A national postal operator is fitting palletising robots in its parcel hubs and will buy the grippers by open tender. It needs a vacuum area gripper with suction cups that picks cartons and wrapped packs from above. Cartons often lie askew or under only part of the gripper. Places left uncovered must not cost the others their grip, and a place that meets the carton late must still take hold.

The hubs run two shifts indoors, at 5 to 40 °C, in board dust. Hub staff must be able to change worn sealing edges by hand at the robot, and to clean the air passages without taking the gripper down. Connections and fixings must follow published standards, so that spares can be tendered too. This is a middle-priced product; 600 are needed a year.

The maker is a handling-equipment firm with machining, sheet-metal, welding and assembly shops. Its suppliers cast, forge, extrude, print, mould plastics and rubber, cut, stamp and coat.

| Item | Target or limit |
|---|---|
| Payload, fully covered | 12.7 kg at up to 5 m/s², board friction 0.5 |
| Holding force at -30 kPa | 250 N |
| Payload, half covered | 5 kg |
| Existing blower | 300 l/min at -30 kPa |
| Hose | 60 mm bore; pulls 200 N along the gripper at the connector's end |
| Area reached by the cups | at least 370 x 105 mm |
| Footprint | at most 470 x 145 mm |
| Gripping face to mounting face | at most 100 mm |
| Connector above mounting face | at most 55 mm |
| Height differences in the load | 10 mm |
| Mass | at most 4.2 kg |
| Robot's adapter plate | four M8 screws, 98 x 114 mm apart; place along the gripper set on site |
| Vacuum switch | G1/8, ISO 228-1 |
| Proximity switch | can be fixed on either long side |

## Design

**How much grip, and how many cups**

Lifting 12.7 kg at 5 m/s² asks 12.7 x 14.8 = 188 N. A sideways start is worse, because friction has to carry it: 12.7 x (9.81 + 5/0.5) = 252 N. That is the load case for the cups.

Flat cups hold a load more steadily, but give way by only a few millimetres. To follow height differences of 10 mm, each would need a spring plunger with a sliding air joint. Bellows cups give that travel without a sliding part, so I take them.

A bellows 35 mm across its folds and 22.4 mm inside its roots works on a mean diameter of about 28.7 mm. At -30 kPa that is 19.4 N. Two rows of eight would give 310 N, only 1.2 times the need. Three rows give more and reach the required width. A fourth row at the same spacing would be 3 x 40 + 39 = 159 mm wide, over the limit. A ninth cup in a row would take 471 mm.

Three equal rows 40 mm apart would leave the 39 mm lips 1 mm from each other. I stagger them as 8, 7 and 8 at a pitch of 54 mm, which leaves 9.3 mm between lips of neighbouring rows. The 23 cups give 446 N, or 1.8 times the need, and reach over 417 x 119 mm.

**Empty cups must not drain the blower**

An open cup with a 3.9 mm passage would draw about 104 l/min at -30 kPa (11.9 mm² x 224 m/s x 0.65). Three empty cups would use the whole supply. Each of 23 cells may take 300/23 = 13 l/min.

A fixed throttle for that flow is a hole of about 1.4 mm. It needs no moving part, but it also chokes every covered cup on leaky board. A loose ball that shuts empty cells leaves a covered one a 2 mm seat and a 1.25 mm bleed hole, nearly three times the throttle's area.

A stock 6.35 mm steel ball weighs 10.3 mN. Over its 31.7 mm² it floats at 325 Pa, which drives air at 23 m/s through the 6.8 mm² gap in a 7 mm chamber. That is 9.5 l/min by this simple sum; I expect 10 to 12 in practice. The chamber has to be reamed. At 7.15 mm the gap is 24% larger, and the margin to 13 l/min is gone.

The bleed hole lets a cup that meets the load late recover. It draws that cup down until the ball's weight beats the difference across its seat, 10.3 mN / 3.14 mm² = 3.3 kPa. A shut cell costs 11 l/min for this, so even 23 shut cells take 253 l/min of the 300.

**A beam with the valves in its floor**

Valve housings screwed under the beam would add about 15 mm to a gripper that is 86 mm high, and break the 100 mm limit. I put the cells into the beam. Three ribs, 13 mm wide, rise to 16.5 mm above the underside, and every cell is bored into one of them. The M8 x 1 thread for the cup runs on into the ball's chamber, so unscrewing a cup opens its valve for cleaning.

A welded steel box of 3 mm wall would weigh 3.3 kg before it had ribs, slots, caps or cups. An aluminium 6063-T6 extrusion, 130 x 50 x 404 mm, gives chamber, ribs and slots from one die, without long seams. Its section of about 2,600 mm² makes some 2.8 kg before machining. Vacuum loads it lightly: the 4 mm floor spans 105 mm between the side walls and sees at most 0.03 x 105²/8/(4²/6) = 15.5 MPa.

Two T-slots on top, 98 mm apart, take M8 slot nuts that slide to suit the adapter plate. One slot in each side can hold a proximity switch on a drop-in nut, since the caps close its ends. In a straight lift at 14.8 m/s² each of the four top nuts carries about 60 N, and the 2 mm slot lips bend at some 9 MPa. Tipping in a sideways start and the hose's pull may triple this, still far below the 170 MPa that the alloy bears.

**Cups that can be taken apart by hand**

Each bellows is silicone of 60 Shore A, moulded with folds at 7.5 mm pitch. Three gaps of 4.3 mm between the crests give 12.9 mm of stroke. A turned aluminium stem goes through its neck from inside. The stem's shoulder lands on a 2 mm stamped aluminium flange, so metal takes the 2 N m and the 3 mm neck is always squeezed to 2.5 mm.

The lip wears first and is a separate piece of softer silicone, 40 Shore A. It stretches into the groove of an acetal retainer, which snaps into the bellows. At 13,800 of each a year, moulds suit all three. A 4 mm key passes through the retainer to the stem.

A bought mesh filter in the stem's tip is the ball's lower stop. Its 0.3 mm mesh is finer than the 0.325 mm gap round a centred ball.

**Ends and hose connector**

Milled aluminium caps, 8 mm thick, close the ends. The 5 mm roof is too thin for a G1/8 stud 8 mm long, so each cap has an 11 mm thick tongue that lies in a notch of the roof and holds two such ports. One moulded nitrile loop seals the cap's face and the tongue, squeezed 25%.

The hose fits an ABS spigot of 60 mm, moulded with its flange. Four M4 screws clamp through 1 mm feet, so a 1.5 mm foam gasket is squeezed by a third and carries no screw load. The hose's 200 N, 46 mm up, puts 200 x 46/50 = 184 N on two screws. The flange then bends at roughly 92 x 8.3/(24 x 3²/6) = 21 MPa, about half of what ABS bears. A perforated stainless screen under the spigot catches what falls into the open connector.

There are no cables on the gripper until switches are fitted; the hose is its only supply.

**Assembly and service**

The nuts slide in first, then the caps go on with their greased gaskets, followed by plugs, screen, foam and connector. I turn the beam over, drop a ball and an O-ring into each cell, and screw in the finished cups. In service a lip is pulled off and replaced by hand.

**Check against the brief**

- Holding force: met by calculation for sealed cups, 446 N against 250 N. The retainers' grip in the bellows is to be tested, and so is whether the bellows stand this vacuum without collapsing.
- Payload, fully covered: 446 N against 252 N, but a start across the beam also tips the load. With the factor of 1.5 usual for suction cups, a side row has (19.4/1.5 - 5.4) x 8 x 80 = 4,820 N mm to spare against 63.5 N, so the target is met by calculation for loads whose centre lies up to about 76 mm below the lips. Taller ones miss it across the beam, so the robot's program must start and stop them along it. There the end cups lie 189 mm from the middle, and the squares of all 23 cups' distances add up to 326,600 mm². That leaves (19.4/1.5 - 5.4) x 326,600/189 = 13,020 N mm to spare, enough for a centre about 205 mm below the lips. Loads with a still lower centre miss the 5 m/s², and the program must start them more gently in proportion. The gripper's instructions must give these limits, but the brief doesn't have them, so the miss stays open. Tall loads (step 1 below), and the sway of the bellows under 63.5/23 = 2.8 N a cup, are to be tested.
- Half covered by length: met by calculation down to a centre about 108 mm below the lips across the beam and 146 mm along it, missed beyond that. The robot's program must keep to these limits too, if the buyer agrees to them. Eleven cups give 213 N; 5 kg asks 99 N. Against tipping, a side row of four has (19.4/1.5 - 49/11) x 4 x 80 = 2,710 N mm for a push of 25 N. Along the beam, the eleven have (19.4/1.5 - 49/11) x 34,990/81 = 3,660 N mm for a load centred under them. Twelve shut cells draw 132 l/min. Half covered by width, one row of eight gives 155 N but hardly resists tipping, so 5 kg isn't shown there. The moment that one row holds has to be worked out and tested (step 3); if it is too small, each half needs two rows of smaller cups.
- Blower: 253 l/min with all cells shut is within 300. The balls' closing flow is to be tested.
- Area reached: met, 417 x 119 mm. Footprint: met, 420 x 130 mm.
- Heights: met, 86 mm to the mounting face and 46 mm above it.
- Height differences: met, 12.9 mm of stroke.
- Mass: met, about 3.6 kg.
- Hose pull: to be tested, since ABS creeps under its screws.
- Adapter plate, vacuum switch and proximity switch: met.
- Lip change by hand: to be tested for the force it takes. Cleaning in place: met, with one key; the ball drops out and has to be caught.
- Places covered late: met by calculation for leaks below 11 x √(3.3/30) = 3.6 l/min a cup, missed above. To be tested on leaky board; if it leaks more, the 2 mm seat must be smaller, so that the ball drops sooner.
- Published standards: met for screws, cup threads and G1/8 ports; missed for the slots, which follow a trade size only (step 2).
- Dust, temperature and the cups' life in two shifts: to be tested. Price: not costed.

One weak spot is still open: the load drops when the blower stops. The robot cell must keep vacuum on during a protective stop, but a power cut drops the load all the same. The gripper's instructions must therefore allow it only in a cell whose fence holds a thrown load, and whose gates stay locked until the robot has stopped and the gripper is empty. The buyer must be asked whether the hubs' cells have this; if not, the supply needs a vacuum reserve with a check valve, still to be sized. Others lie in the valves. The balls drop open by their own weight, so the gripper works only with its cups downward. A downward start at 5 m/s² cuts the closing flow by about 30%, so covered places may shut on leaky board; the tests there must include such starts.

A shut cell reopens only on a load that leaks less than about 4 l/min a cup. At 8 l/min it stays shut and keeps about -14 kPa, or 9 N. An extended bellows of soft rubber may collapse at about -32 kPa by my estimate. That is close to the working vacuum and is the first thing to test. If the folds collapse, their 1.4 mm wall must be thicker.

**To be done next**

All three steps hold up the release: the first because a load could be thrown, the others because the beam's die depends on them.

1. Test tall loads along the beam, up to the limits worked out above, and find what the turning costs in time. Ask the buyer how deep the loads' centres lie and whether the limits will do. If not, the outer rows must move apart, within the 145 mm allowed, and the cups must grow.
2. Ask the buyer whether a free drawing of slot and nut will do for tenders. If not, the beam needs a new section, since T-slots to ISO 299 for M8 are deeper. Its chamber, cap screws and mass then have to be worked out again; the model that follows doesn't have this section.
3. Work out and test the moment that one row of cups holds under a load that covers half the width. Settle any change of the rows together with step 1, which may ask for larger cups instead of smaller ones.

design.py (build123d, millimetres) builds the pieces and their assembly, and ends with product, the parts list, where each made piece names the folder of its shop programs. Its other words: bodies: what moves as one, the first standing still; joins: how the copies of a body hold; joints: a tree, each at 0 in the pose drawn; holds_by: the pair that keeps a setting, or hand, or load; flexible: thin and springy; stops: copies that meet at the end of a range; springs: their two ends; order: each copy with the way it comes from, and how far; show: about six seconds of the product at work; stands: false if it is held, hung or bolted down; mounted: what a wall, door or bench holds; comes_out: pulls right out; part_of: the larger machine; carries: the load of its use; yearly: how many are made in a year; spec: the ratings, loads, sizes and flows of such a product; tools: tool points with their payload.

FILE: design.py
"""Vacuum area gripper, 420 x 130, with 23 bellows cups, self-closing cell valves and a port for an outside blower."""

from math import radians, sin, sqrt, tan

from build123d import *


# Beam: x across, y along, z up from the underside of the caps
LENGTH = 420
WIDTH = 130
HEIGHT = 50
CAP_T = 8
BODY_L = LENGTH - 2 * CAP_T
CORNER_R = 5
EDGE_R = 0.5
FOOT_CHAMFER = 0.5

# Flutes along each side: three at the foot and three under the upper edge
FLUTE_R, FLUTE_DEEP, FLUTE_PITCH = 0.6, 0.3, 2
FLUTES = [(sx * (WIDTH / 2 + FLUTE_R - FLUTE_DEEP), z + k * FLUTE_PITCH) for sx in (-1, 1) for z in (3.5, 41.5) for k in range(3)]

# T-slots for slot-8 nuts: two on top for the robot's adapter plate, one in each side for sensors
SLOT_SPAN = 98
SIDE_SLOT_Z = 21.5
SLOT_MOUTH = 8.2
SLOT_LIP = 2
SLOT_W = 16.5
SLOT_KNEE = 5
SLOT_DEEP = 9.7
SLOT_R = 1.5
SLOT_PLAY = 0.4  # a cap's notches are so much wider a side, so that the nuts pass them wherever the extruded slots lie

# Vacuum chamber
WALL = 3
FLOOR_T = 4
SHOULDER_T = 3.5
ROOF_T = 5
ROOF_W = 53
RIB_W = 13
RIB_TOP = 16.5
CHAMBER_R = 2
CHAMBER_X = WIDTH / 2 - SLOT_DEEP - WALL
SHOULDER_Z = HEIGHT - SLOT_DEEP - SHOULDER_T

# Cups: three staggered rows
PITCH = 54
ROW_GAP = 40
ROWS = {-ROW_GAP: 8, 0: 7, ROW_GAP: 8}
CUPS = [(x, (k - (count - 1) / 2) * PITCH) for x, count in ROWS.items() for k in range(count)]

# Threads: major diameter, pitch, tap drill, clearance hole. All run freely until the head or shoulder lands.
M4 = dict(d=4, pitch=0.7, core=3.3, clear=4.5)
M5 = dict(d=5, pitch=0.8, core=4.2, clear=5.5)
M8 = dict(d=8, pitch=1.25)
M8X1 = dict(d=8, pitch=1, core=7, clear=8.3)
G18 = dict(d=9.728, pitch=0.907, core=8.8)  # G1/8 to ISO 228-1

# Cell valves in the floor's ribs. The core hole of a cup's thread runs on as the ball's chamber, so a cell opens for cleaning when its cup is unscrewed.
BALL_D = 6.35  # a stock ball of 1/4 inch
CELL_D = M8X1["core"]  # reamed to H7, since the gap round the ball sets the flow that lifts it
CELL_DRILL = 6.8
CELL_TAP, CELL_REAM, CELL_DEEP = 9, 14.5, 15.4
SEAT_D = 2
BLEED_D, BLEED_OFF = 1.25, 2.6

# End caps
CAP_SCREWS = [(sx * 59.5, z) for sx in (-1, 1) for z in (8, 37.5)]
CAP_SCREW_L = 16  # tightened to 4 N m
CAP_TAP, CAP_DRILL = 16, 19
CAP_BORE_D, CAP_BORE_DEEP = 9, 5
CAP_FOOT_R = 1
BREAK = 0.3
TONGUE_W = 66
TONGUE_L = 18
TONGUE_T = 11
TONGUE_R = 2  # the notch keeps its cutter's radius
TONGUE_GAP = 0.15
NOTCH_LEAD = 2  # the notch's mouth is rounded to lead the gasket in
NOTCH_W = TONGUE_W + 2 * TONGUE_GAP
NOTCH_L = TONGUE_L + TONGUE_GAP
PLUGS = [(sx * 25, 7) for sx in (-1, 1)]
PLUG_HEAD_D, PLUG_HEAD_H, PLUG_KEY = 13, 1.8, 5
PLUG_L, PLUG_SOCKET = 8, 4  # the standard length of a G1/8 stud
RING_BORE, RING_D, RING_T = 10.2, 13.5, 1

# Cap gasket: one moulded loop that runs along the chamber's walls and round the tongue. Its pips hold it in the cap's groove.
# It is greased, and squeezed 25% when the cap lands on the body (17 to 32% at the limits of cord and groove)
CORD_D = 2
GROOVE_W, GROOVE_DEEP = 2.7, 1.5
CORD_X, CORD_LOW, CORD_HIGH = CHAMBER_X + WALL / 2, 2.4, SHOULDER_Z + GROOVE_W / 2
CORD_Z = HEIGHT - ROOF_T / 2
EAR_X, EAR_END = 38, 35.6
CORD_R, EAR_R = 3, 2
PIP_D, PIP_L = 1, 2.9
PIPS = [(sx * x, z, across) for sx in (-1, 1) for x, z, across in ((15, CORD_LOW, 0), (45, CORD_LOW, 0), (CORD_X, 20, 90), (45, CORD_HIGH, 0))]

# Hose port: spigot for a hose of 60 bore
PORT_Y = 68 - LENGTH / 2
PORT_D = 60
PORT_H = 46
PORT_WALL = 3
PORT_DRAFT = 0.5
PORT_FILLET = 1
PORT_ROOT_R = 1.5
FLANGE = (80, 76)
FLANGE_T = 3
FLANGE_R = 3
PORT_SCREWS = [(sx * 31, sy * 25) for sx in (-1, 1) for sy in (-1, 1)]
PORT_SCREW_L = 10  # tightened to 0.25 N m (14 MPa on the flange), with a liquid lock for plastics that sets afterwards
FOOT_D, FOOT_H, FOOT_R, FOOT_PLAY = 8.5, 1, 0.75, 1.5  # the screws clamp through feet, which leave the foam squeezed 33%
FOAM_T = 1.5
PORT_TAP, PORT_DRILL = 7.5, 9
PORT_BORE = 52
PILOT_D, PILOT_DEEP, PILOT_PLAY, PILOT_LEAD = 58, 3, 0.4, 0.5
SCREEN_D = PILOT_D - PILOT_PLAY
SCREEN_T, SCREEN_PLAY, SCREEN_HOLE, SCREEN_PITCH = 0.5, 0.3, 3, 4  # keeps what falls into the open port out of the chamber
SCREEN_HOLES = [
    (x, y)
    for j in range(-7, 8)
    for i in range(-7, 8)
    for x, y in [((i + j % 2 / 2) * SCREEN_PITCH, j * SCREEN_PITCH * sin(radians(60)))]
    if sqrt(x * x + y * y) < (PORT_BORE - SCREEN_HOLE) / 2
]

# Slot nuts for the robot's adapter plate: slot 8, M8, with a sprung ball
NUT_Y, NUT_SPAN = -4, 114  # slid by hand to suit the plate
NUTS = [(sx * SLOT_SPAN / 2, NUT_Y + sy * NUT_SPAN / 2) for sx in (-1, 1) for sy in (-1, 1)]
NUT_L, NUT_W, NUT_T, NUT_EDGE, NUT_END = 22, 13.5, 6.4, 4, 8
NUT_NECK, NUT_RIB, NUT_BALL, NUT_BALL_AT, NUT_OUT = 7.8, 1.2, 3.5, 11.5, 1.3

# Cup: z up from the lip's edge. The bellows is silicone of 60 Shore A, the lip of 40 Shore A.
CUP_H = 36
STROKE = 13  # until the folds lie on each other
TILT = 10
SWIVEL_Z = 9  # the lip tilts in the lowest fold
LIP_D = 39
LIP_H = 4.5
LIP_T = 1.5
LIP_EDGE = 0.6
LIP_BORE = 18  # the retainer's groove is so deep that the lip stays in it when a load is torn off
COLLAR_D = 30.5
COLLAR_H = 1.8
COLLAR_BORE, COLLAR_MOUTH, COLLAR_LAND = 22, 25.2, 0.7  # the mouth is wider than the retainer's barb, which enters without rolling the collar
FOLD_D = 35
FOLD_PITCH = 7.5
FOLD_Z = [11 + k * FOLD_PITCH for k in range(4)]
FOLD_ANGLE = 30
FOLD_R, ROOT_R = 1.6, 0.6
FOLD_WALL, CREST_R, ROOT_BORE = 1.4, 0.6, 22.4
GRIP = 0.4  # rubber is stretched so much on its seat
LIP_PINCH = 0.3  # the retainer squeezes the lip 20%; it is fitted wet with alcohol
NECK_T = 3  # squeezed 17% between the stem's head and its flange
DRAFT = 0.15  # by which a core pin of the small moulds tapers
RETAINER_D = 24.5
RETAINER_BORE = 9
RETAINER_FLANGE = 1.5
RETAINER_WALL, RETAINER_H, RETAINER_TUBE_H, RETAINER_MOUTH = 1.5, 12, 9, 18
RETAINER_BARB, BARB_LAND, OVERTRAVEL = 24.6, 0.4, 0.8

# Cup stem: a hollow screw that goes through the bellows' neck from inside, and whose shoulder clamps the green flange on the body.
# It is tightened to 2 N m, and the squeezed neck keeps it from working loose. z up from the body's underside
STEM_FLANGE_D, STEM_FLANGE_T = 22, 2
STEM_THREAD = 7.5
STEM_BORE, STEM_KEY, STEM_SOCKET = 3.9, 4, 5
STEM_CHAMFER = 0.5
RELIEF_D, RELIEF_W = 6.5, 1.5
NECK_D, NECK_H = 10, 2.5
HEAD_D, HEAD_H = 18, 3
ORING_BORE, ORING_CORD = 8, 1.5
GLAND_D, GLAND_DEEP = 11.5, 1.2

FILTER_D, FILTER_BORE, FILTER_H, FILTER_LEAD = 5, 4.5, 2.5, 0.2
FILTER_PRESS = 0.1  # its thin drawn rim gives so much
WIRE, WIRE_PITCH = 0.2, 1  # every second wire is drawn
BALL_Z = STEM_THREAD + BALL_D / 2
BALL_LIFT = CELL_DEEP - sqrt(BALL_D**2 - SEAT_D**2) / 2 - BALL_Z

LOW = (Align.CENTER, Align.CENTER, Align.MIN)
HIGH = (Align.CENTER, Align.CENTER, Align.MAX)


def outline(corners):
    """A face from corners (u, v) or (u, v, radius)."""
    with BuildSketch() as sketch:
        with BuildLine():
            Polyline(*[c[:2] for c in corners], close=True)
        make_face()
        for u, v, radius in (c for c in corners if len(c) > 2):
            fillet(sketch.vertices().sort_by_distance((u, v, 0))[0], radius)
    return sketch.sketch


def both_sides(half):
    """The corners of a symmetric outline from those of its right half."""
    return half + [(-c[0], *c[1:]) for c in reversed(half)]


def slot_corners(play=0):
    """Corners of a T-slot (across it, depth, radius), from one side of the mouth round the floor to the other."""
    mouth, pocket, lip = SLOT_MOUTH / 2 + play, SLOT_W / 2 + play, SLOT_LIP - play
    return both_sides([(mouth, 0, EDGE_R), (mouth, lip, EDGE_R), (pocket, lip, SLOT_R), (pocket, SLOT_KNEE, SLOT_R), (mouth, SLOT_DEEP, SLOT_R)])


TOP_SLOT, CAP_SLOT = [[(SLOT_SPAN / 2 + s, HEIGHT - d, r) for s, d, r in slot_corners(play)] for play in (0, SLOT_PLAY)]
SIDE_SLOT = [(WIDTH / 2 - d, SIDE_SLOT_Z - s, r) for s, d, r in slot_corners()]
BODY_OUTLINE = both_sides([(WIDTH / 2 - FOOT_CHAMFER, 0), (WIDTH / 2, FOOT_CHAMFER), *SIDE_SLOT, (WIDTH / 2, HEIGHT, CORNER_R), *TOP_SLOT])
CAP_OUTLINE = both_sides([(WIDTH / 2, 0, CAP_FOOT_R), (WIDTH / 2, HEIGHT, CORNER_R), *CAP_SLOT])
CHAMBER = both_sides([
    (RIB_W / 2, RIB_TOP, CHAMBER_R), (RIB_W / 2, FLOOR_T, CHAMBER_R),
    (ROW_GAP - RIB_W / 2, FLOOR_T, CHAMBER_R), (ROW_GAP - RIB_W / 2, RIB_TOP, CHAMBER_R), (ROW_GAP + RIB_W / 2, RIB_TOP, CHAMBER_R), (ROW_GAP + RIB_W / 2, FLOOR_T, CHAMBER_R),
    (CHAMBER_X, FLOOR_T, CHAMBER_R), (CHAMBER_X, SHOULDER_Z, CHAMBER_R), (ROOF_W / 2, SHOULDER_Z, CHAMBER_R), (ROOF_W / 2, HEIGHT - ROOF_T, CHAMBER_R),
])
ENDS = [Pos(0, -BODY_L / 2), Pos(0, BODY_L / 2) * Rot(0, 0, 180)]

# The gasket's middle line lies half way between the groove's floor and the body: on the cap's inner face (x, z), and round the tongue (x, y)
CORD_IN = GROOVE_DEEP / 2
FACE_RUN = both_sides([(EAR_END, CORD_Z), (EAR_X, CORD_Z, EAR_R), (EAR_X, CORD_HIGH, CORD_R), (CORD_X, CORD_HIGH, CORD_R), (CORD_X, CORD_LOW, CORD_R)])
TONGUE_RUN = both_sides([(EAR_END, -CORD_IN), (NOTCH_W / 2 - CORD_IN, -CORD_IN, NOTCH_LEAD + CORD_IN), (NOTCH_W / 2 - CORD_IN, NOTCH_L - CORD_IN, TONGUE_R - CORD_IN)])

# The tongue's groove is swept by a disc, whose rim also blends it into the groove of the face
DISC_D = 2 * (NOTCH_LEAD + GROOVE_DEEP)
DISC_RUN = both_sides([(NOTCH_W / 2 + NOTCH_LEAD, NOTCH_LEAD), (NOTCH_W / 2 + NOTCH_LEAD, NOTCH_L + NOTCH_LEAD, TONGUE_R + NOTCH_LEAD)])


def line_through(corners):
    """An open line from corners; all but its ends have a radius."""
    with BuildLine() as line:
        FilletPolyline(*[c[:2] for c in corners], radius=[c[2] for c in corners[1:-1]])
    return line.wire()


def band(corners, width):
    """A face of that width along an open line, with round ends."""
    return Face(line_through(corners).offset_2d(width / 2))


def make_body():
    with BuildPart() as body:
        with BuildSketch(Plane.XZ):
            add(outline(BODY_OUTLINE))
            add(outline(CHAMBER), mode=Mode.SUBTRACT)
            with Locations(*FLUTES):
                Circle(FLUTE_R, mode=Mode.SUBTRACT)
        extrude(amount=BODY_L / 2, both=True)

        # At each end: the tongue's notch with its lead-in, and four blind threads in the solid corners
        for end in ENDS:
            with BuildSketch(Plane(end * Pos(0, 0, HEIGHT))):
                RectangleRounded(NOTCH_W, 2 * NOTCH_L, TONGUE_R)
            extrude(amount=SHOULDER_Z - HEIGHT - 1, mode=Mode.SUBTRACT)
            with Locations(*[end * Pos(x, 0, z) * Rot(90, 0, 0) for x, z in CAP_SCREWS]):
                CounterBoreHole(M5["core"] / 2, M5["d"] / 2, CAP_TAP, CAP_DRILL)
        fillet([e for e in body.edges().filter_by(Axis.Z) if abs(abs(e.center().X) - NOTCH_W / 2) + abs(abs(e.center().Y) - BODY_L / 2) < 0.01], NOTCH_LEAD)

        # The port's bore, its pilot seat and four blind threads
        with Locations((0, PORT_Y, HEIGHT)):
            CounterBoreHole(PORT_BORE / 2, PILOT_D / 2, PILOT_DEEP, HEIGHT - SHOULDER_Z)
            with Locations(*PORT_SCREWS):
                CounterBoreHole(M4["core"] / 2, M4["d"] / 2, PORT_TAP, PORT_DRILL)

        # Valve cells: the O-ring's gland, the stem's thread, the ball's chamber, and seat and bleed hole in its ceiling
        with Locations(*[Pos(x, y) * Rot(180, 0, 0) for x, y in CUPS]):
            CounterBoreHole(M8X1["d"] / 2, GLAND_D / 2, GLAND_DEEP, CELL_TAP)
            CounterBoreHole(SEAT_D / 2, CELL_DRILL / 2, CELL_DEEP, RIB_TOP + 1)
            Hole(CELL_D / 2, CELL_REAM)
        with Locations(*[(x, y + BLEED_OFF, CELL_DEEP) for x, y in CUPS]):
            Cylinder(BLEED_D / 2, RIB_TOP - CELL_DEEP, align=LOW, mode=Mode.SUBTRACT)
    return body.part


def make_end_cap():
    """The inner face lies on y = 0 and the tongue points to +y."""
    with BuildPart() as cap:
        with BuildSketch(Plane.XZ):
            add(outline(CAP_OUTLINE))
        extrude(amount=CAP_T)
        with Locations(*[Pos(x, -CAP_T, z) * Rot(90, 0, 0) for x, z in CAP_SCREWS]):
            CounterBoreHole(M5["clear"] / 2, CAP_BORE_D / 2, CAP_BORE_DEEP, CAP_T + 1)
        chamfer(cap.faces().sort_by(Axis.Y)[0].edges(), BREAK)
        with BuildSketch(Plane.XY.offset(HEIGHT)):
            add(outline(both_sides([(TONGUE_W / 2, 0), (TONGUE_W / 2, TONGUE_L, TONGUE_R)])))
        extrude(amount=-TONGUE_T)
        with BuildSketch(Plane.XZ):
            add(band(FACE_RUN, GROOVE_W))
        extrude(amount=GROOVE_DEEP, mode=Mode.SUBTRACT)
        with BuildSketch(Plane.XY.offset(CORD_Z)):
            add(band(DISC_RUN, DISC_D))
        extrude(amount=GROOVE_W / 2, both=True, mode=Mode.SUBTRACT)
        with Locations(*[(x, y, HEIGHT) for x, y in PLUGS]):  # G1/8 ports for a gauge, a vacuum switch or blow-off air
            Hole(G18["d"] / 2, TONGUE_T + 1)
    return cap.part


def make_cap_gasket():
    """In the cap's coordinates."""
    runs = [Plane.XZ.offset(CORD_IN) * line_through(FACE_RUN), Plane.XY.offset(CORD_Z) * line_through(TONGUE_RUN)]
    with BuildPart() as gasket:
        for run in runs:
            with BuildSketch(Plane(run @ 0, z_dir=run % 0)):
                Circle(CORD_D / 2)
            sweep(path=run)
        with Locations(*[Pos(x, -CORD_IN, z) * Rot(0, across, 0) for x, z, across in PIPS]):
            Cylinder(PIP_D / 2, PIP_L)
    return gasket.part


PORT_TOP = PORT_H - FOOT_H
PORT_PILOT = FOOT_H + PILOT_DEEP - SCREEN_T - SCREEN_PLAY


def port_bore(z):
    """Radius of the port's bore at a height above its flange's underside."""
    return PORT_D / 2 - PORT_WALL + (PORT_TOP / 2 - z) * tan(radians(PORT_DRAFT))


def make_hose_port():
    """The flange's underside lies on z = 0."""
    pilot = (PILOT_D - PILOT_PLAY) / 2
    with BuildPart() as port:
        with BuildSketch():
            RectangleRounded(*FLANGE, FLANGE_R)
            Circle(port_bore(0) + PORT_WALL / 2, mode=Mode.SUBTRACT)
        extrude(amount=FLANGE_T, taper=2 * PORT_DRAFT)
        fillet(port.faces().sort_by(Axis.Z)[-1].outer_wire().edges(), PORT_FILLET)
        with BuildSketch(Plane.XZ):
            add(outline([
                (port_bore(-PORT_PILOT), -PORT_PILOT), (pilot - PILOT_LEAD, -PORT_PILOT), (pilot - PORT_PILOT * tan(radians(2 * PORT_DRAFT)), PILOT_LEAD - PORT_PILOT), (pilot, 0, PORT_FILLET), (port_bore(0) + PORT_WALL, 0),
                (port_bore(PORT_TOP) + PORT_WALL, PORT_TOP, PORT_FILLET), (port_bore(PORT_TOP), PORT_TOP, EDGE_R),
            ]))
        revolve(axis=Axis.Z)
        fillet([e for e in port.edges().filter_by(GeomType.CIRCLE) if abs(e.center().Z - FLANGE_T) < 0.01 and e.radius > PORT_D / 4], PORT_ROOT_R)
        with Locations(*PORT_SCREWS):
            Cone(FOOT_D / 2 - DRAFT, FOOT_D / 2, FOOT_H, align=HIGH)
        fillet([e for e in port.edges().filter_by(GeomType.CIRCLE).filter_by_position(Axis.Z, 0, 0) if abs(e.radius - FOOT_D / 2) < 0.01], FOOT_R)
        with Locations(*PORT_SCREWS):
            Hole(M4["clear"] / 2)
    return port.part


PORT_GASKET = (FLANGE[0] - 1, FLANGE[1] - 1)


def make_port_gasket():
    with BuildPart() as gasket:
        with BuildSketch():
            RectangleRounded(*PORT_GASKET, FLANGE_R)
            Circle(PORT_D / 2, mode=Mode.SUBTRACT)
            with Locations(*PORT_SCREWS):
                Circle((FOOT_D + FOOT_PLAY) / 2, mode=Mode.SUBTRACT)
        extrude(amount=FOAM_T)
    return gasket.part


def make_port_screen():
    with BuildPart() as screen:
        with BuildSketch():
            Circle(SCREEN_D / 2)
            with Locations(*SCREEN_HOLES):
                Circle(SCREEN_HOLE / 2, mode=Mode.SUBTRACT)
        extrude(amount=SCREEN_T)
    return screen.part


STEM_NECK = -STEM_FLANGE_T - NECK_H
STEM_FOOT = STEM_NECK - HEAD_H
FILTER_SEAT = FILTER_D - FILTER_PRESS


def make_cup_stem():
    """The bore ends in a hexagon socket, which a key reaches through the retainer."""
    major, seat = M8X1["d"] / 2, FILTER_SEAT / 2
    with BuildPart() as stem:
        with BuildSketch(Plane.XZ):
            add(outline([
                (STEM_BORE / 2, STEM_FOOT), (HEAD_D / 2 - STEM_CHAMFER, STEM_FOOT), (HEAD_D / 2, STEM_FOOT + STEM_CHAMFER),
                (HEAD_D / 2, STEM_NECK - BREAK), (HEAD_D / 2 - BREAK, STEM_NECK), (NECK_D / 2, STEM_NECK),
                (NECK_D / 2, -STEM_FLANGE_T - BREAK), (NECK_D / 2 - BREAK, -STEM_FLANGE_T), (major, -STEM_FLANGE_T), (major, 0),
                (RELIEF_D / 2, 0), (RELIEF_D / 2, RELIEF_W), (major, RELIEF_W), (major, STEM_THREAD - STEM_CHAMFER), (major - STEM_CHAMFER, STEM_THREAD),
                (seat + FILTER_LEAD, STEM_THREAD), (seat, STEM_THREAD - FILTER_LEAD), (seat, STEM_THREAD - FILTER_H), (STEM_BORE / 2, STEM_THREAD - FILTER_H),
            ]))
        revolve(axis=Axis.Z)
        with BuildSketch(Plane.XY.offset(STEM_FOOT)):
            RegularPolygon(STEM_KEY / 2, 6, major_radius=False)
        extrude(amount=STEM_SOCKET, mode=Mode.SUBTRACT)
    return stem.part


def make_stem_flange():
    with BuildPart() as flange:
        with BuildSketch():
            Circle(STEM_FLANGE_D / 2)
            Circle(M8X1["clear"] / 2, mode=Mode.SUBTRACT)
        extrude(amount=STEM_FLANGE_T)
    return flange.part


def make_cup_filter():
    """The mesh lies on z = 0, and its ring below."""
    with BuildPart() as strainer:
        Cylinder(FILTER_D / 2, FILTER_H, align=HIGH)
        chamfer(strainer.edges().filter_by(GeomType.CIRCLE).sort_by(Axis.Z)[0], FILTER_LEAD)
        Hole(FILTER_BORE / 2)
        with BuildSketch():
            with GridLocations(WIRE_PITCH, 0, 3, 1):
                Rectangle(WIRE, FILTER_D)
            with GridLocations(0, WIRE_PITCH, 1, 3):
                Rectangle(FILTER_D, WIRE)
            Circle(FILTER_BORE / 2 + WIRE, mode=Mode.INTERSECT)
        extrude(amount=-WIRE)
    return strainer.part


FOLD_SLOPE = tan(radians(FOLD_ANGLE))
CREST = FOLD_D / 2 + FOLD_R / sin(radians(FOLD_ANGLE)) - FOLD_R  # where the flanks of a fold would meet
ROOT = CREST - FOLD_PITCH / 2 / FOLD_SLOPE
HOLLOW = CREST - FOLD_WALL / sin(radians(FOLD_ANGLE))  # where they would meet inside
ROOT_RISE = (HOLLOW - ROOT_BORE / 2) * FOLD_SLOPE
CATCH_Z = FOLD_Z[0] - (HOLLOW - COLLAR_BORE / 2) * FOLD_SLOPE  # where the collar's bore opens into the first fold
DISH_Z = CUP_H - STEM_FLANGE_T  # the hollow in the top grips the stem's flange
NECK_Z = DISH_Z - NECK_T
BELLOWS_OUTSIDE = [
    (COLLAR_D / 2, LIP_H, 0.5), (COLLAR_D / 2, LIP_H + COLLAR_H, 0.8),
    *[c for z in FOLD_Z for c in ((ROOT, z - FOLD_PITCH / 2, ROOT_R), (CREST, z, FOLD_R))],
    (CREST - (CUP_H - FOLD_Z[-1]) / FOLD_SLOPE, CUP_H),
]
BELLOWS_TOP = [(STEM_FLANGE_D / 2 + BREAK, CUP_H), ((STEM_FLANGE_D - GRIP) / 2, CUP_H - EDGE_R), ((STEM_FLANGE_D - GRIP) / 2, DISH_Z), ((NECK_D - GRIP) / 2, DISH_Z)]
BELLOWS_INSIDE = [
    ((NECK_D - GRIP) / 2, NECK_Z), (ROOT_BORE / 2, NECK_Z, EDGE_R),
    *[c for z in FOLD_Z[2::-1] for c in ((ROOT_BORE / 2, z + ROOT_RISE, EDGE_R), (HOLLOW, z, CREST_R), (ROOT_BORE / 2, z - ROOT_RISE, EDGE_R))][:-1],
    (COLLAR_BORE / 2, CATCH_Z), (COLLAR_BORE / 2, CATCH_Z - COLLAR_LAND), (COLLAR_MOUTH / 2, LIP_H),
]


def make_bellows():
    with BuildPart() as bellows:
        with BuildSketch(Plane.XZ):
            add(outline(BELLOWS_OUTSIDE + BELLOWS_TOP + BELLOWS_INSIDE))
        revolve(axis=Axis.Z)
    return bellows.part


LIP_TOP = [(LIP_D / 2, 0), (LIP_D / 2, LIP_EDGE, 0.5), (COLLAR_D / 2, LIP_H, 1), (LIP_BORE / 2, LIP_H)]
LIP_UNDER = [(LIP_BORE / 2, LIP_H - LIP_T), (COLLAR_D / 2 - LIP_EDGE, LIP_H - LIP_T, 1), (LIP_D / 2 - LIP_EDGE, 0)]


def make_lip():
    with BuildPart() as lip:
        with BuildSketch(Plane.XZ):
            add(outline(LIP_TOP + LIP_UNDER))
        revolve(axis=Axis.Z)
    return lip.part


PINCH_Z = LIP_H - LIP_T + LIP_PINCH
RETAINER_Z = PINCH_Z - RETAINER_FLANGE
LIP_SEAT, COLLAR_SEAT = (LIP_BORE + GRIP) / 2, (COLLAR_BORE + GRIP) / 2
BARB_Z = CATCH_Z + OVERTRAVEL  # the barb's square edge bites into the first fold
RETAINER_OUTSIDE = [
    (RETAINER_D / 2, RETAINER_Z, 0.5), (RETAINER_D / 2, PINCH_Z), (LIP_SEAT, PINCH_Z, 0.4), (LIP_SEAT, LIP_H, 0.4), (COLLAR_SEAT, LIP_H),
    (COLLAR_SEAT, BARB_Z, 0.4), (RETAINER_BARB / 2, BARB_Z), (RETAINER_BARB / 2, BARB_Z + BARB_LAND), (COLLAR_BORE / 2 - GRIP, RETAINER_H),
]
RETAINER_INSIDE = [
    (RETAINER_MOUTH / 2, RETAINER_H), (LIP_SEAT - RETAINER_WALL, RETAINER_Z + RETAINER_WALL, 0.5),
    (RETAINER_BORE / 2 + RETAINER_WALL, RETAINER_Z + RETAINER_WALL, 0.5), (RETAINER_BORE / 2 + RETAINER_WALL - DRAFT, RETAINER_TUBE_H),
    (RETAINER_BORE / 2 - DRAFT, RETAINER_TUBE_H),
]


def make_retainer():
    with BuildPart() as retainer:
        with BuildSketch(Plane.XZ):
            add(outline(RETAINER_OUTSIDE + RETAINER_INSIDE + [(RETAINER_BORE / 2, RETAINER_Z, 0.5)]))
        revolve(axis=Axis.Z)
    return retainer.part


def cap_screw(d, length, head, key):
    """ISO 4762, bearing on z = 0."""
    with BuildPart() as screw:
        Cylinder(d / 2, length, align=HIGH)
        Cylinder(head / 2, d, align=LOW)
        chamfer([screw.edges().filter_by(GeomType.CIRCLE).sort_by(Axis.Z)[k] for k in (0, -1)], d / 10)
        with BuildSketch(Plane.XY.offset(d)):
            RegularPolygon(key / 2, 6, major_radius=False)
        extrude(amount=-0.55 * d, mode=Mode.SUBTRACT)
    return screw.part


def make_cap_screw():
    return cap_screw(M5["d"], CAP_SCREW_L, 8.5, 4)


def make_port_screw():
    return cap_screw(M4["d"], PORT_SCREW_L, 7, 3)


def make_valve_ball():
    with BuildPart() as ball:
        Sphere(BALL_D / 2)
    return ball.part


def make_plug():
    with BuildPart() as plug:
        Cylinder(G18["d"] / 2, PLUG_L, align=HIGH)
        Cylinder(PLUG_HEAD_D / 2, PLUG_HEAD_H, align=LOW)
        chamfer([plug.edges().filter_by(GeomType.CIRCLE).sort_by(Axis.Z)[k] for k in (0, -1)], EDGE_R)
        with BuildSketch(Plane.XY.offset(PLUG_HEAD_H)):
            RegularPolygon(PLUG_KEY / 2, 6, major_radius=False)
        extrude(amount=-PLUG_SOCKET, mode=Mode.SUBTRACT)
    return plug.part


def make_plug_seal():
    with BuildPart() as ring:
        with BuildSketch():
            Circle(RING_D / 2)
            Circle(RING_BORE / 2, mode=Mode.SUBTRACT)
        extrude(amount=RING_T)
    return ring.part


def make_stem_seal():
    with BuildPart() as ring:
        Torus((ORING_BORE + ORING_CORD) / 2, ORING_CORD / 2)
    return ring.part


def make_slot_nut():
    """The shoulders bear under the slot's lips on z = 0; the slot runs along x."""
    with BuildPart() as nut:
        with BuildSketch(Plane.YZ.offset(-NUT_END)):
            add(outline(both_sides([(NUT_W / 2 - NUT_T + NUT_EDGE, -NUT_T), (NUT_W / 2, -NUT_EDGE), (NUT_W / 2, 0), (NUT_NECK / 2, 0), (NUT_NECK / 2, NUT_RIB)])))
        extrude(amount=NUT_L)
        with Locations((NUT_BALL_AT, 0, NUT_BALL / 2 - NUT_T - NUT_OUT)):
            Sphere(NUT_BALL / 2)  # the sprung ball, which presses on the slot's floor
        Hole(M8["d"] / 2)
    return nut.part


if __name__ == "__main__":
    body, cap, cap_gasket = make_body(), make_end_cap(), make_cap_gasket()
    port, port_gasket, screen = make_hose_port(), make_port_gasket(), make_port_screen()
    stem, flange, bellows, lip, retainer = make_cup_stem(), make_stem_flange(), make_bellows(), make_lip(), make_retainer()
    m5, m4, strainer = make_cap_screw(), make_port_screw(), make_cup_filter()
    ball, plug, ring, oring, nut = make_valve_ball(), make_plug(), make_plug_seal(), make_stem_seal(), make_slot_nut()
    beam = Pos(0, 0, CUP_H)
    top = beam * Pos(0, PORT_Y, HEIGHT)
    assembly = Compound(children=[
        beam * body,  # Body-1
        *[beam * end * cap for end in ENDS],  # End cap
        *[beam * end * cap_gasket for end in ENDS],  # Cap gasket
        *[beam * end * Pos(x, CAP_BORE_DEEP - CAP_T, z) * Rot(90, 0, 0) * m5 for end in ENDS for x, z in CAP_SCREWS],  # Cap screw
        *[beam * end * Pos(x, y, HEIGHT + RING_T) * plug for end in ENDS for x, y in PLUGS],  # Plug
        *[beam * end * Pos(x, y, HEIGHT) * ring for end in ENDS for x, y in PLUGS],  # Plug seal
        top * Pos(0, 0, FOOT_H) * port,  # Hose port-1
        top * Pos(0, 0, (FOOT_H - FOAM_T) / 2) * port_gasket,  # Port gasket-1
        top * Pos(0, 0, -PILOT_DEEP) * screen,  # Port screen-1
        *[top * Pos(x, y, FOOT_H + FLANGE_T) * m4 for x, y in PORT_SCREWS],  # Port screw
        *[beam * Pos(x, y, HEIGHT - SLOT_LIP) * Rot(0, 0, -90) * nut for x, y in NUTS],  # Slot nut
        *[beam * Pos(x, y, BALL_Z) * ball for x, y in CUPS],  # Valve ball
        *[beam * Pos(x, y) * stem for x, y in CUPS],  # Cup stem
        *[beam * Pos(x, y, STEM_THREAD) * strainer for x, y in CUPS],  # Cup filter
        *[Pos(x, y, DISH_Z) * flange for x, y in CUPS],  # Stem flange
        *[beam * Pos(x, y, GLAND_DEEP / 2) * oring for x, y in CUPS],  # Stem seal
        *[Pos(x, y) * bellows for x, y in CUPS],  # Bellows
        *[Pos(x, y) * retainer for x, y in CUPS],  # Retainer
        *[Pos(x, y) * lip for x, y in CUPS],  # Lip
    ])


def copies(piece, count):
    return [f"{piece}-{n}" for n in range(1, count + 1)]


def thread(size, male, start, end):
    return {"male": male, "d": size["d"], "pitch": size["pitch"], "from": start, "to": end}


CELLS = list(enumerate(CUPS, 1))
MOUNTS = list(enumerate(NUTS, 1))
UP, DOWN = [0, 0, 1], [0, 0, -1]


def pose(stroke, tilt=0, lean=0, vacuum=False):
    """All cells at one moment. stroke(x, y) is how far the load shortens a cup; under vacuum an uncovered cell shuts."""
    values = {}
    for n, (x, y) in CELLS:
        covered = stroke(x, y) > 0
        values |= {f"stroke {n}": stroke(x, y), f"swivel {n}.tilt": tilt * covered, f"swivel {n}.lean": lean * covered, f"valve {n}": BALL_LIFT * (vacuum and not covered)}
    return values


product = {
    "name": "Vacuum area gripper 420 x 130 with 23 bellows cups",
    "yearly": 600,
    "pieces": {
        "Body": {"folder": "body", "material": "aluminium 6063-T6", "finish": "#e4e5e7 anodised aluminium",
                 "threads": [thread(M8X1, False, [x, y, GLAND_DEEP], [x, y, CELL_TAP]) for x, y in CUPS]},
        "End cap": {"folder": "end_cap", "material": "aluminium 6061-T6", "finish": "#06427c anodised aluminium"},
        "Cap gasket": {"folder": "cap_gasket", "material": "rubber NBR", "finish": "black rubber"},  # 60 Shore A
        "Hose port": {"folder": "hose_port", "material": "ABS", "finish": "#f1f1f1 plastic"},
        "Port gasket": {"folder": "port_gasket", "material": "foam", "finish": "black rubber"},  # closed-cell EPDM
        "Port screen": {"folder": "port_screen", "material": "stainless steel 304", "finish": "stainless steel"},
        "Cup stem": {"folder": "cup_stem", "material": "aluminium 6061-T6", "finish": "#12804a anodised aluminium", "threads": [thread(M8X1, True, [0, 0, RELIEF_W], [0, 0, STEM_THREAD])]},
        "Stem flange": {"folder": "stem_flange", "material": "aluminium 5052-H32", "finish": "#12804a anodised aluminium"},
        "Bellows": {"folder": "bellows", "material": "silicone", "finish": "translucent white", "flexible": True},  # 60 Shore A
        "Retainer": {"folder": "retainer", "material": "acetal (POM)", "finish": "white plastic"},
        "Lip": {"folder": "lip", "material": "silicone", "finish": "#35f0dc rubber"},  # 40 Shore A
        "Cap screw": {"bought": f"ISO4762 M5x{CAP_SCREW_L}", "finish": "stainless steel"},
        "Port screw": {"bought": f"ISO4762 M4x{PORT_SCREW_L}", "finish": "stainless steel"},
        "Valve ball": {"bought": f"BALL {BALL_D}", "finish": "stainless steel"},
        "Cup filter": {"bought": f"press-in mesh filter {FILTER_D} x {FILTER_H}, stainless, mesh width 0.3", "material": "stainless steel 304", "finish": "stainless steel", "grams": 0.1},
        "Plug": {"bought": "blanking plug G1/8, low head, hexagon socket 5", "material": "brass", "finish": "nickel", "grams": 6,
                 "threads": [thread(G18, True, [0, 0, 0], [0, 0, -PLUG_L])]},
        "Plug seal": {"bought": f"hard sealing ring for G1/8, 10 x {RING_D} x {RING_T}, polyamide", "material": "PA6", "finish": "black plastic", "grams": 0.1},
        "Stem seal": {"bought": f"ORING {ORING_BORE}x{ORING_CORD}", "finish": "black rubber"},
        "Slot nut": {"bought": "T-slot nut for profile, slot 8, M8, drop-in with ball, steel", "material": "mild steel", "finish": "zinc steel", "grams": 12.6,
                     "threads": [thread(M8, False, [0, 0, NUT_RIB], [0, 0, -NUT_T])]},
    },
    "bodies": {
        "frame": ["Body-1"],
        **{f"bellows {n}": [f"Bellows-{n}"] for n, _ in CELLS},
        **{f"lip {n}": [f"Retainer-{n}", f"Lip-{n}"] for n, _ in CELLS},
        **{f"ball {n}": [f"Valve ball-{n}"] for n, _ in CELLS},
        **{f"nut {n}": [f"Slot nut-{n}"] for n, _ in MOUNTS},
    },
    "joins": [
        *[[f"Cap gasket-{n}", f"End cap-{n}", "press"] for n in (1, 2)],
        *[[f"Cup filter-{n}", f"Cup stem-{n}", "press"] for n, _ in CELLS],
        # The silicone is stretched over the retainer and buttons into its grooves
        *[[f"{a}-{n}", f"{b}-{n}", "snap"] for n, _ in CELLS for a, b in (("Lip", "Retainer"), ("Retainer", "Bellows"))],
    ],
    # No axis is driven: the load and the air move bellows, lips and balls, and the slot nuts are set by hand.
    "joints": [
        # A bellows has no slide or ball: its neck stays clamped under the stem's head, and its folds shorten and bend
        *[{"name": f"stroke {n}", "type": "slide", "on": "frame", "moves": f"bellows {n}", "at": [x, y, SWIVEL_Z], "axis": UP, "range": [0, STROKE]} for n, (x, y) in CELLS],
        *[{"name": f"swivel {n}", "type": "ball", "on": f"bellows {n}", "moves": f"lip {n}", "at": [x, y, SWIVEL_Z], "axis": UP, "range": [-TILT, TILT]} for n, (x, y) in CELLS],
        # A ball is loose in its cell: the air lifts it and its weight drops it
        *[{"name": f"valve {n}", "type": "slide", "on": "frame", "moves": f"ball {n}", "at": [x, y, CUP_H + BALL_Z], "axis": UP, "range": [0, BALL_LIFT], "holds_by": "load"} for n, (x, y) in CELLS],
        # A nut's sprung ball keeps it in place until the adapter plate's screw clamps it.
        *[{"name": f"mount {n}", "type": "slide", "on": "frame", "moves": f"nut {n}", "at": [x, y, CUP_H + HEIGHT - SLOT_LIP], "axis": [0, y / abs(y), 0],
           "range": [NUT_L - NUT_SPAN, LENGTH / 2 - abs(y) + NUT_L], "comes_out": True, "holds_by": [f"Slot nut-{n}", "Body-1"]} for n, (x, y) in MOUNTS],
    ],
    "stops": [{"joint": f"valve {n}", "at": at, "between": [f"Valve ball-{n}", seat]} for n, _ in CELLS for at, seat in ((0, f"Cup filter-{n}"), (BALL_LIFT, "Body-1"))],
    "springs": [{"copy": f"Bellows-{n}", "from": ["frame", [x, y, CUP_H]], "to": [f"lip {n}", [x, y, LIP_H]]} for n, (x, y) in CELLS],
    "tools": [{"on": "Body-1", "at": [0, 0, 0], "payload_kg": 12.7}],
    "order": [
        {"put": ["Body-1"]},
        {"put": ["Slot nut-2", "Slot nut-4"], "from": [0, 1, 0], "travel": 180},
        {"put": ["Slot nut-1", "Slot nut-3"], "from": [0, -1, 0], "travel": 170},
        *[step for n, way in ((1, [0, -1, 0]), (2, [0, 1, 0])) for step in (
            {"group": f"cap {n}", "steps": [{"put": [f"End cap-{n}"]}, {"put": [f"Cap gasket-{n}"], "from": [-v for v in way], "travel": 25}]},
            {"put": [f"@cap {n}"], "from": way, "travel": 25},
            {"put": copies("Cap screw", 4 * n)[-4:], "from": way, "travel": 25},
        )],
        {"put": copies("Plug seal", 4), "from": UP, "travel": 5},
        {"put": copies("Plug", 4), "from": UP, "travel": 12},
        {"put": ["Port screen-1"], "from": UP, "travel": 10},
        {"put": ["Port gasket-1"], "from": UP, "travel": 10},
        {"put": ["Hose port-1"], "from": UP, "travel": 10},
        {"put": copies("Port screw", 4), "from": UP, "travel": 15},
        # With the floor upward: balls and rings are dropped in, and each finished cup is screwed in by a key through its retainer.
        {"put": copies("Valve ball", len(CUPS)), "from": DOWN, "travel": 18},
        {"put": copies("Stem seal", len(CUPS)), "from": DOWN, "travel": 5},
        {"group": "stems", "steps": [{"put": copies("Cup stem", len(CUPS))}, {"put": copies("Cup filter", len(CUPS)), "from": UP, "travel": 5}]},
        {"group": "lips", "steps": [{"put": copies("Retainer", len(CUPS))}, {"put": copies("Lip", len(CUPS)), "from": UP, "travel": 12}]},
        {"group": "cups", "steps": [
            {"put": copies("Bellows", len(CUPS))},
            {"put": copies("Stem flange", len(CUPS)), "from": UP, "travel": 5},
            {"put": ["@stems"], "from": DOWN, "travel": 42},
            {"put": ["@lips"], "from": DOWN, "travel": 12},
        ]},
        {"put": ["@cups"], "from": DOWN, "travel": 12},
    ],
    "show": [
        {"move": pose(lambda x, y: 6 + y / 40, tilt=1.5), "seconds": 0.8},  # pressed on a carton that lies askew
        {"move": pose(lambda x, y: STROKE), "seconds": 0.6},  # vacuum: the bellows shorten and lift it
        {"move": pose(lambda x, y: 0), "seconds": 0.6},  # set down and let go
        {"move": pose(lambda x, y: 5 * (y < 0), tilt=TILT, lean=-TILT / 2), "seconds": 0.8},  # pressed on a soft pack under half of the cups
        {"move": pose(lambda x, y: 5 * (y < 0), tilt=TILT, lean=-TILT / 2, vacuum=True), "seconds": 0.3},  # the uncovered cells shut
        {"move": pose(lambda x, y: STROKE * (y < 0), vacuum=True), "seconds": 0.7},  # lifted
        {"move": pose(lambda x, y: 8 * (y < 0), tilt=-TILT, lean=TILT / 2, vacuum=True), "seconds": 0.8},  # it swings as the robot moves
        {"move": pose(lambda x, y: 10 * (y < 0), vacuum=True), "seconds": 0.6},
        {"move": pose(lambda x, y: 0), "seconds": 0.8},  # vacuum off: the balls drop and the bellows spring back
    ],
    "carries": [{"on": copies("Cup stem", len(CUPS)), "newtons": 250}],
    "stands": False,
    "mounted": ["Body-1"],  # through the four slot nuts
    "part_of": "industrial robot",
    "spec": {
        "size": [LENGTH, WIDTH, CUP_H + HEIGHT + PORT_H],
        "grams": 3600,
        "mates": [["End cap-1", "G1/8"], ["Slot nut-1", "M8"]],
        # The only supply is vacuum through the hose port: 300 l/min at about -30 kPa. There are no cables.
        "loads": [{"in": "Body-1", "bar": -0.3}, {"on": "Hose port-1", "newtons": 200, "way": [0, -1, 0], "at": [0, PORT_Y, CUP_H + HEIGHT + PORT_H]}],
        "flows": [{"of": "air", "bar": -0.3, "in": [0, 0, LIP_H], "out": [0, PORT_Y, CUP_H + HEIGHT + PORT_H - 3], "open": {"valve 12": 0}, "shut": {"valve 12": BALL_LIFT}, "bore": 1.4}],
    },
}
